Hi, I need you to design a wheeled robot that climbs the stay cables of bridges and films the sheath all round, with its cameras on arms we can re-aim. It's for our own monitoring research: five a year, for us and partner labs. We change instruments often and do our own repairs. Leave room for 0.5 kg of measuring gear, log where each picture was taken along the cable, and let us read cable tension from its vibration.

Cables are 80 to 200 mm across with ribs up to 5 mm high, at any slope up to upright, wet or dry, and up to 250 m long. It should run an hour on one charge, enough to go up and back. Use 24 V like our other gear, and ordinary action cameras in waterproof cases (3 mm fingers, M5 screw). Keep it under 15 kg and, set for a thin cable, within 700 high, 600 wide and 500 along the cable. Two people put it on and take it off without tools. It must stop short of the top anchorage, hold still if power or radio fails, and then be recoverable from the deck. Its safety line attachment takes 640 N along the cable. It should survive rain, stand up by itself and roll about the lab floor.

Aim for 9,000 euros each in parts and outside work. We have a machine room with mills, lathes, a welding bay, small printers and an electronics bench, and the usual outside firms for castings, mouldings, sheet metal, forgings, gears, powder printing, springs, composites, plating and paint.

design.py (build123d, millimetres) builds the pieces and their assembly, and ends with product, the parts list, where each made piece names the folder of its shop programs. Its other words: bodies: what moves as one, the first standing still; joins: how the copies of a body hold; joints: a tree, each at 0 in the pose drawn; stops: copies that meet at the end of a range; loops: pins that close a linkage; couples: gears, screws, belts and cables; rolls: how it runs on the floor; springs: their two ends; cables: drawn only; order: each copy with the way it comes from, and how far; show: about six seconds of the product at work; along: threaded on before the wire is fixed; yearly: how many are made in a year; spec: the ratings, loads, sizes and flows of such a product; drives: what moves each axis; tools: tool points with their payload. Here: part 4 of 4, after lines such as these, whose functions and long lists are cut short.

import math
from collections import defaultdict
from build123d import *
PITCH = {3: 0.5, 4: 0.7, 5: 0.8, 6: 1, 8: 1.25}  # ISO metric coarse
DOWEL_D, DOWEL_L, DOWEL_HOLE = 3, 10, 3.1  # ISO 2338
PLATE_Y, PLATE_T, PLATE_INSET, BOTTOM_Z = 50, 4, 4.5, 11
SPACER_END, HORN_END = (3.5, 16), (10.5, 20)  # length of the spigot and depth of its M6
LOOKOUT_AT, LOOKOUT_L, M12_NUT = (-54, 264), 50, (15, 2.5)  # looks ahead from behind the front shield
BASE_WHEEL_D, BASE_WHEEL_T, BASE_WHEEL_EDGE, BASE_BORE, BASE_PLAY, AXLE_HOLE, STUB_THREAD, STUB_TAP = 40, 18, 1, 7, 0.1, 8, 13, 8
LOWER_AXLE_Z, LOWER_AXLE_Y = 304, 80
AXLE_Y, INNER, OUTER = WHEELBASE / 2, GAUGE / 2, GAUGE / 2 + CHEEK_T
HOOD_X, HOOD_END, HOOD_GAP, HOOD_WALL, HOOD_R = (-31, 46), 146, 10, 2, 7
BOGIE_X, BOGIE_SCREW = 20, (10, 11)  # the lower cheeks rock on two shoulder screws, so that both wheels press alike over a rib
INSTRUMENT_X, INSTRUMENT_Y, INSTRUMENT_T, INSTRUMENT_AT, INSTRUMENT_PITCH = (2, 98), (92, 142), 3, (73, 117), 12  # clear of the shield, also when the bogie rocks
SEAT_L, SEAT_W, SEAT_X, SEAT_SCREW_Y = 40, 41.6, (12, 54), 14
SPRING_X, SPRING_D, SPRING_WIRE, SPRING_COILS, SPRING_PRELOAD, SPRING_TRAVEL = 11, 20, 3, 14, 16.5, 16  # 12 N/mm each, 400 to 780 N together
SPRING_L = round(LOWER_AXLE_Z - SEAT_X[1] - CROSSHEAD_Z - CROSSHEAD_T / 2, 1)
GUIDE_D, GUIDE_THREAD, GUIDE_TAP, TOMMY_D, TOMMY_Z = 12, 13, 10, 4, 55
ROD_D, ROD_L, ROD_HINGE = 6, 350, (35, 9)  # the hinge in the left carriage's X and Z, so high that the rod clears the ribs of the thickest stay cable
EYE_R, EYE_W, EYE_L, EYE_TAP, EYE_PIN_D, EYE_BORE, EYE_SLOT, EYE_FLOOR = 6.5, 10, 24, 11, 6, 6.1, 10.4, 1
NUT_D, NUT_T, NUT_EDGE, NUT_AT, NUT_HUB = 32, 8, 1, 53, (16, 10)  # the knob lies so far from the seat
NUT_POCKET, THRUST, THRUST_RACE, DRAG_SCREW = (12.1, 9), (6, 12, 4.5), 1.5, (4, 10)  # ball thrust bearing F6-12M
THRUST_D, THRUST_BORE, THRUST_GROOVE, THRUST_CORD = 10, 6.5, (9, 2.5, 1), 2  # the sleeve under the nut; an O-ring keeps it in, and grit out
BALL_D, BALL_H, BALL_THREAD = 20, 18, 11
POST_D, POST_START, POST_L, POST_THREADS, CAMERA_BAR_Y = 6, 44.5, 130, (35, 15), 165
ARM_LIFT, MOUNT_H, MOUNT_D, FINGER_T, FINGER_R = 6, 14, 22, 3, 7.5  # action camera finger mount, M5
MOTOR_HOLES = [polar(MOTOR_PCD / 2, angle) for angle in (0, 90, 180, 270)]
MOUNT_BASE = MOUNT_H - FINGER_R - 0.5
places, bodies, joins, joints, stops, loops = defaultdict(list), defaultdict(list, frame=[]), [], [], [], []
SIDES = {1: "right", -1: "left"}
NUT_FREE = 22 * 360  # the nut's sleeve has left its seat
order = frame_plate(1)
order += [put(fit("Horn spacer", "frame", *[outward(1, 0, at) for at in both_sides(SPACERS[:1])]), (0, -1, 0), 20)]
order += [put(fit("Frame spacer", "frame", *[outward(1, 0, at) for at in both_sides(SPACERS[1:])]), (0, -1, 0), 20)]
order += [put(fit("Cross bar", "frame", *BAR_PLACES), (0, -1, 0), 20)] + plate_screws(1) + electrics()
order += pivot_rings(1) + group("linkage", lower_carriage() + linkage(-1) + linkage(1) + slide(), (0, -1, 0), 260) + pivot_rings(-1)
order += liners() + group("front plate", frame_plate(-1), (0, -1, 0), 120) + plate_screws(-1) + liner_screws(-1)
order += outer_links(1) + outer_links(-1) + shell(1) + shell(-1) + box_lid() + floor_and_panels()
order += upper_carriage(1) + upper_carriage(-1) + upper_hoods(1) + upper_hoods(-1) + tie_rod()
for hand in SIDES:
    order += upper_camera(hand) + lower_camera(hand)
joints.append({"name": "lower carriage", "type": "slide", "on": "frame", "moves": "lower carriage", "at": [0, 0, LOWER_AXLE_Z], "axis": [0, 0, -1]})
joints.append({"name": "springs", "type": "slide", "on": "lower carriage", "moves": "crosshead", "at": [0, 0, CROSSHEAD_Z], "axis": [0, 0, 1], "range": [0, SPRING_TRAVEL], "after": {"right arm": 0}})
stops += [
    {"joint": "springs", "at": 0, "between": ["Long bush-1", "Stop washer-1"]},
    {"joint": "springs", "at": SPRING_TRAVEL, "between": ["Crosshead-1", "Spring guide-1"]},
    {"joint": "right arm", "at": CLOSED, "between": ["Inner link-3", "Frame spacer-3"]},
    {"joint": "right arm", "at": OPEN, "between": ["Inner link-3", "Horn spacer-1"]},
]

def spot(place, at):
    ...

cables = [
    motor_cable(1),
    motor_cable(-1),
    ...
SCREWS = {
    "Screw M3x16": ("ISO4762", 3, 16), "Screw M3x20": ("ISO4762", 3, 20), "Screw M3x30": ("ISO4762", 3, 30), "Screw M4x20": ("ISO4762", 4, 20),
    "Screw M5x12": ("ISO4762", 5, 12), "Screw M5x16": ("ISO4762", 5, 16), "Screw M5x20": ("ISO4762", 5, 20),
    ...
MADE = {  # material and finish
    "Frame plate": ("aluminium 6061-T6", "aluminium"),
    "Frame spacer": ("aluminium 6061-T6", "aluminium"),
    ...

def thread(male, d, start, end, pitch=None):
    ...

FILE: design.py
THREADS = {  # where made pieces screw together, or onto the tie rod
    **{name: [thread(False, 6, [0, 0, way * (PLATE_Y + spigot)], [0, 0, way * (PLATE_Y + spigot - depth)]) for way in (1, -1)]
       for name, (spigot, depth) in (("Frame spacer", SPACER_END), ("Horn spacer", HORN_END))},
    "Wheel stub": [thread(True, 6, [0, 0, -2 * PITCH[6]], [0, 0, -STUB_THREAD])],
    "Camera post": [thread(True, POST_D, [0, 0, 0], [0, 0, POST_THREADS[0]]), thread(True, POST_D, [0, 0, POST_L], [0, 0, POST_L - POST_THREADS[1]])],
    "Spring guide": [thread(True, 8, [0, 0, -2 * PITCH[8]], [0, 0, -GUIDE_THREAD])],
    "Seat block": [thread(False, 8, [SEAT_X[1], 0, way * SPRING_X], [SEAT_X[1] - GUIDE_THREAD - 2, 0, way * SPRING_X]) for way in (1, -1)],
    "Rod eye": [thread(False, ROD_D, [EYE_L, 0, 0], [EYE_L - EYE_TAP, 0, 0])],
    "Clamp nut": [thread(False, ROD_D, [0, 0, NUT_POCKET[1]], [0, 0, NUT_HUB[1] + NUT_T])],
}


def made(name, material, finish):
    return {"folder": name.lower().replace(" ", "_"), "material": material, "finish": finish, **({"threads": THREADS[name]} if name in THREADS else {})}


def unit(name, material, finish, grams=None, *threads, **more):
    return {"bought": name, "material": material, "finish": finish, **({"grams": grams} if grams else {}), **({"threads": threads} if threads else {}), **more}


def bought_screw(name, kind, d, length):
    if "Locking" in name:
        return unit(f"screw M{d} x {length} with nylon patch to DIN 267-28, head to {kind}", *STAINLESS.values(), None, thread(True, d, [0, 0, 0], [0, 0, -length]))
    return {"bought": f"{kind} M{d}x{length}", **STAINLESS, **({"finish": "blackened steel"} if "Black" in name else {})}


MOTOR = "planetary gear motor 36 mm, 24 V, 139:1, 43 rpm, 4 N m, 1.5 A, with spring-applied brake 0.06 N m, its hand release and Hall encoder"
ENCODER = "odometer: magnetic ring 51 x 20 and sealed reader, 5 V, A/B output"
CAMERA = "action camera 1080p with its own cell, in a waterproof case"
SWITCH = "snap-in rocker switch with a red rocker, 21 x 15, 1-pole, 10 A, sealed to IP65"
STOP = "emergency stop, latching mushroom button 30 mm for a 16 mm hole, 1 NC, 3 A"
SOCKET = "DC barrel socket, panel 5.5 x 2.5, M12, 30 V 5 A, with sealing cap"
THRUST_BEARING = "miniature thrust ball bearing F6-12M, 6 x 12 x 4.5, stainless, 2.2 kN static"
BUSH = "filled pa6 with solid lubricant"
STAINLESS = {"material": "stainless steel 304", "finish": "stainless steel"}

BOUGHT = {
    "Bearing outer ring": {"bought": "BEARING 6801"},
    "Bearing inner ring": {"bought": "BEARING 6801"},
    "Shim": {"bought": "shim ring 12 x 15 x 0.5", **STAINLESS},
    "Pulley": unit("timing pulley HTD 5M, 24 teeth, 9 mm belt, half-inch hexagon bore", "aluminium 6061", "aluminium"),
    "Belt": unit("timing belt round-tooth 5 mm, 9 wide, endless, 520 long, 104 teeth", "rubber", "black rubber", 18),
    "Gear motor": unit(MOTOR, "steel and zinc", "#2c2c2e paint", 500, *[thread(False, 3, [*at, 0], [*at, -7]) for at in MOTOR_HOLES]),
    "Motor shaft": unit(MOTOR, "steel C45", "steel", 10),
    "Brake lever": unit(MOTOR, "steel", "zinc steel", 8),
    "Encoder ring": unit(ENCODER, "stainless steel 430", "blackened steel", 80),
    "Encoder reader": unit(ENCODER, "zinc die casting", "zinc", 32),
    "Reader spacer": unit("aluminium round spacer M3 x 17, plain, outside 6", "aluminium", "aluminium"),
    "Accelerometer": unit("three-axis accelerometer, potted, 5 V, I2C", "aluminium", "aluminium", 14),
    "Obstacle sensor": unit("diffuse photoelectric sensor M12, range 400 mm, 24 V 20 mA, NPN output, IP67", "brass", "nickel", 22, thread(True, 12, [0, 0, -3], [0, 0, -LOOKOUT_L], 1)),
    "Aerial": unit("panel aerial 2.4 GHz, 3 dBi, M12, IP67, with coaxial lead", "ABS", "black plastic", 12, thread(True, 12, [0, 0, 0], [0, 0, -10], 1)),
    "Nut M12": unit("hex lock nut M12x1, 15 across flats, 2.5 high", "brass", "nickel", 1.9, thread(False, 12, [0, 0, 0], [0, 0, M12_NUT[1]], 1)),
    "Small bush": unit("flanged plain bush 8 x 10 x 7.5, flange 15, plastic", BUSH, "dark grey plastic", 0.4),
    "Large bush": unit("flanged plain bush 12 x 14 x 7, flange 20, plastic", BUSH, "dark grey plastic", 0.7),
    "Long bush": unit("flanged plain bush 8 x 10 x 15, flange 15, plastic", BUSH, "dark grey plastic", 1),
    "E-clip": {"bought": "DIN6799 6", "material": "stainless spring steel 301", "finish": "stainless steel", "flexible": True},
    "Pivot ring": unit("spacer sleeve 12.2 x 18 x 6", "PA6", "black plastic"),
    "Tail ring": unit("spacer sleeve 8.2 x 12 x 8", "PA6", "black plastic"),
    "Stop washer": {"bought": "large washer DIN 9021 M5, 5.3 x 15 x 1.2", **STAINLESS},
    "Hinge pin": unit("grooved pin ISO 8745 6 x 40, grooved over half its length, stainless", "stainless steel 303", "stainless steel"),  # its grooves grip one ear; drawn plain
    "Dowel": {"bought": f"ISO2338 {DOWEL_D}x{DOWEL_L}", **STAINLESS},
    "Shoulder screw": unit("shoulder screw 8 x 10, M6, ISO 7379, 12.9", "alloy steel 12.9", "zinc steel", 11.1, thread(True, 6, [0, 0, -2.6], [0, 0, -BOGIE_SCREW[1]])),
    "Thrust race": unit(THRUST_BEARING, "stainless steel 440C", "stainless steel", 0.8),
    "Thrust cage": unit(THRUST_BEARING, "stainless steel 440C", "stainless steel", 1.4),  # with its balls and the other race
    "O-ring": {"bought": f"ORING {THRUST_GROOVE[0]}x{THRUST_CORD}"},
    "Drag screw": unit("stainless set screw M4 x 10 with a nylon tip", "stainless steel 304", "stainless steel", 0.6, thread(True, 4, [0, 0, 1], [0, 0, DRAG_SCREW[1]])),
    "Tie rod": {"bought": f"ROD M{ROD_D}x{ROD_L}", **STAINLESS},
    "Thin nut M6": {"bought": "ISO4035 M6", **STAINLESS},
    "Ball knob": unit("ball knob 20 mm, M6, red", "phenolic plastic", "#e0503c plastic", 5.3, thread(False, ROD_D, [0, 0, 0], [0, 0, BALL_THREAD])),
    "Battery": unit("lithium-ion pack 7S2P, 24 V 5 Ah, with protection board and thermistor, sealed to IP65, with a keyed socket", "cells in a plastic case", "#2050a0 plastic", 700),
    "Strap": unit("hook-and-loop strap 16 x 300", "fabric", "black fabric", 4, flexible=True),
    "Switch housing": unit(SWITCH, "pa66", "black plastic", 3),
    "Switch rocker": unit(SWITCH, "pa66", "#e0503c plastic", 1),
    "Stop body": unit(STOP, "pa6", "black plastic", 10, thread(True, 16, [0, 0, -9.5], [0, 0, -0.5], 1)),
    "Stop head": unit(STOP, "pa6", "red plastic", 6),
    "Stop nut": unit(STOP, "pa6", "grey plastic", 1.5, thread(False, 16, [0, 0, 0], [0, 0, 4], 1)),
    "Charging socket": unit(SOCKET, "pa6", "black plastic", 4, thread(True, 12, [0, 0, -14], [0, 0, 0], 1)),
    "Socket nut": unit(SOCKET, "brass", "nickel", 2, thread(False, 12, [0, 0, 0], [0, 0, 4.3], 1)),
    "Socket cap": unit(SOCKET, "rubber EPDM", "black rubber", 0.5),
    "Grommet": unit("split rubber grommet for a 22 mm hole and a 5 mm cable, 2 mm panel", "rubber EPDM", "black rubber", 2.5),
    "Cable clip": unit("nylon P-clip 5 mm, 10 wide, M4, black", "pa6", "black plastic", 0.6, flexible=True),
    "Lead clip": unit("nylon P-clip 6 mm, 10 wide, M4, black", "pa6", "black plastic", 0.7, flexible=True),
    "Tether eye": unit("eye bolt M6 x 25, 75 kg, stainless A2", "stainless steel 304", "stainless steel", 27, thread(True, 6, [0, 0, 0], [0, 0, -25])),
    "Omni wheel": unit("omni wheel 40 mm, 18 wide, two rows of rollers, for 5 kg, bored to 7", "pa6", "black plastic", 30),
    "Cover washer": unit("large washer M6, 6.4 x 16 x 1.5, black", "stainless steel 304", "blackened steel"),
    "Arm spacer": unit("aluminium round spacer M5 x 6, plain, outside 10", "aluminium", "aluminium"),
    "Finger mount": unit("action camera finger mount, with brass M5 inserts in base and finger", "PC", "black plastic", 7,
                         thread(False, 5, [0, 0, -MOUNT_H], [0, 0, MOUNT_BASE + 1 - MOUNT_H]), thread(False, 5, [2.5 * FINGER_T, 0, 0], [2.5 * FINGER_T + 6, 0, 0])),
    "Wing screw": unit("wing screw M5 x 16 with nylon patch to DIN 267-28, head to DIN 316", *STAINLESS.values(), None, thread(True, 5, [0, 0, 0], [0, 0, -16])),
    "Thumb screw": unit("action camera thumb screw M5 x 20", "stainless steel 304", "black plastic", 7, thread(True, 5, [0, 0, 0], [0, 0, -20])),
    "Camera case": unit(CAMERA, "PC", "clear", 52),
    "Camera": unit(CAMERA, "ABS", "#d4d2cc plastic", 60),
    "Case latch": unit(CAMERA, "PC", "#303034 plastic", 9),
    "Lens bezel": unit(CAMERA, "PC", "#303034 plastic", 4),
    "Case button": unit(CAMERA, "stainless steel 304", "stainless steel", 1.5),
    "Washer M4": {"bought": "ISO7089 M4", **STAINLESS, "finish": "blackened steel"},
    "Washer M5": {"bought": "ISO7089 M5", **STAINLESS},
    "Washer M6": {"bought": "ISO7089 M6", **STAINLESS},
    "Lock nut M5": {"bought": "ISO7040 M5", **STAINLESS},
    "Nut M6": {"bought": "ISO4032 M6", **STAINLESS},
    "Clinch nut": {"bought": "CLINCH M6"},
    "Tapping screw": {"bought": "TAPPING 3.5x13", **STAINLESS},
    "Lid screw": {"bought": "TAPPING 2.9x13", **STAINLESS},
    **{name: bought_screw(name, *size) for name, size in SCREWS.items()},
}

product = {
    "name": "Cable-climbing inspection robot",
    "yearly": 5,
    "pieces": {**{name: made(name, *how) for name, how in MADE.items()}, **BOUGHT},
    "bodies": bodies,
    "joins": joins,
    "joints": joints,
    "stops": stops,
    "loops": loops,
    "drives": [{"joint": f"{name} rear wheel", "by": [f"Gear motor-{k}", f"Motor shaft-{k}"], "rated": 4, "peak": 8, "speed": 258, "brake": True} for k, name in enumerate(SIDES.values(), 1)],
    "couples": [
        {"follows": "right front wheel", "drive": "right rear wheel", "between": ["Pulley-1", "Pulley-2"], "belt": "Belt-1"},
        {"follows": "left front wheel", "drive": "left rear wheel", "between": ["Pulley-4", "Pulley-3"], "belt": "Belt-2"},
    ],
    "springs": [{"copy": f"Spring-{k}", "from": ["lower carriage", list(seat.position)], "to": ["crosshead", list(spot(seat, (0, 0, SPRING_L)))]} for k, seat in enumerate(places["Spring"], 1)],
    # On the ground it is pushed about on its base wheels. At work it climbs along y on the carriages' wheels, and the stay cable isn't drawn
    "rolls": {"along": [1, 0, 0], "wheels": [[body, copies[0]] for body, copies in bodies.items() if body.endswith("base wheel")]},
    # The payload is measuring gear on the lower carriage. On an upright stay cable the drives lift the robot too, with 3 of their 4 N m each
    "tools": [{"on": "Instrument plate-1", "at": [OUTER + HOOD_WALL + INSTRUMENT_T, INSTRUMENT_AT[1], LOWER_AXLE_Z - INSTRUMENT_AT[0]], "payload_kg": 0.5}],
    "cables": cables,
    "order": order,
    "show": [
        {"move": {"clamp nut": NUT_FREE}, "seconds": 0.5},
        {"move": {"tie rod": 120}, "seconds": 0.6},
        {"move": {"right arm": 44, "springs": 0}, "seconds": 0.9},
        {"move": {"right arm": 0, "springs": 0}, "seconds": 0.9},
        {"move": {"tie rod": 0}, "seconds": 0.6},
        {"move": {"clamp nut": 0}, "seconds": 0.5},
        {"move": {f"{level} {name} camera tilt": -15 for level in ("upper", "lower") for name in SIDES.values()}, "seconds": 0.5},
        {"move": {"right rear wheel": -480, "left rear wheel": 480, "lower front wheel": -480, "lower rear wheel": -480}, "seconds": 2, "steady": True},  # the stay cable turns the lower wheels
    ],
    "spec": {
        "grams": 13500,
        "volts": 24, "watts": 90, "run_hours": 1,
        "loads": [{"on": f"Tether eye-{k}", "newtons": 320, "way": [0, way, 0]} for k, way in ((1, 1), (2, 1), (3, -1), (4, -1))],  # the safety line arrests it if it slips
    },
}
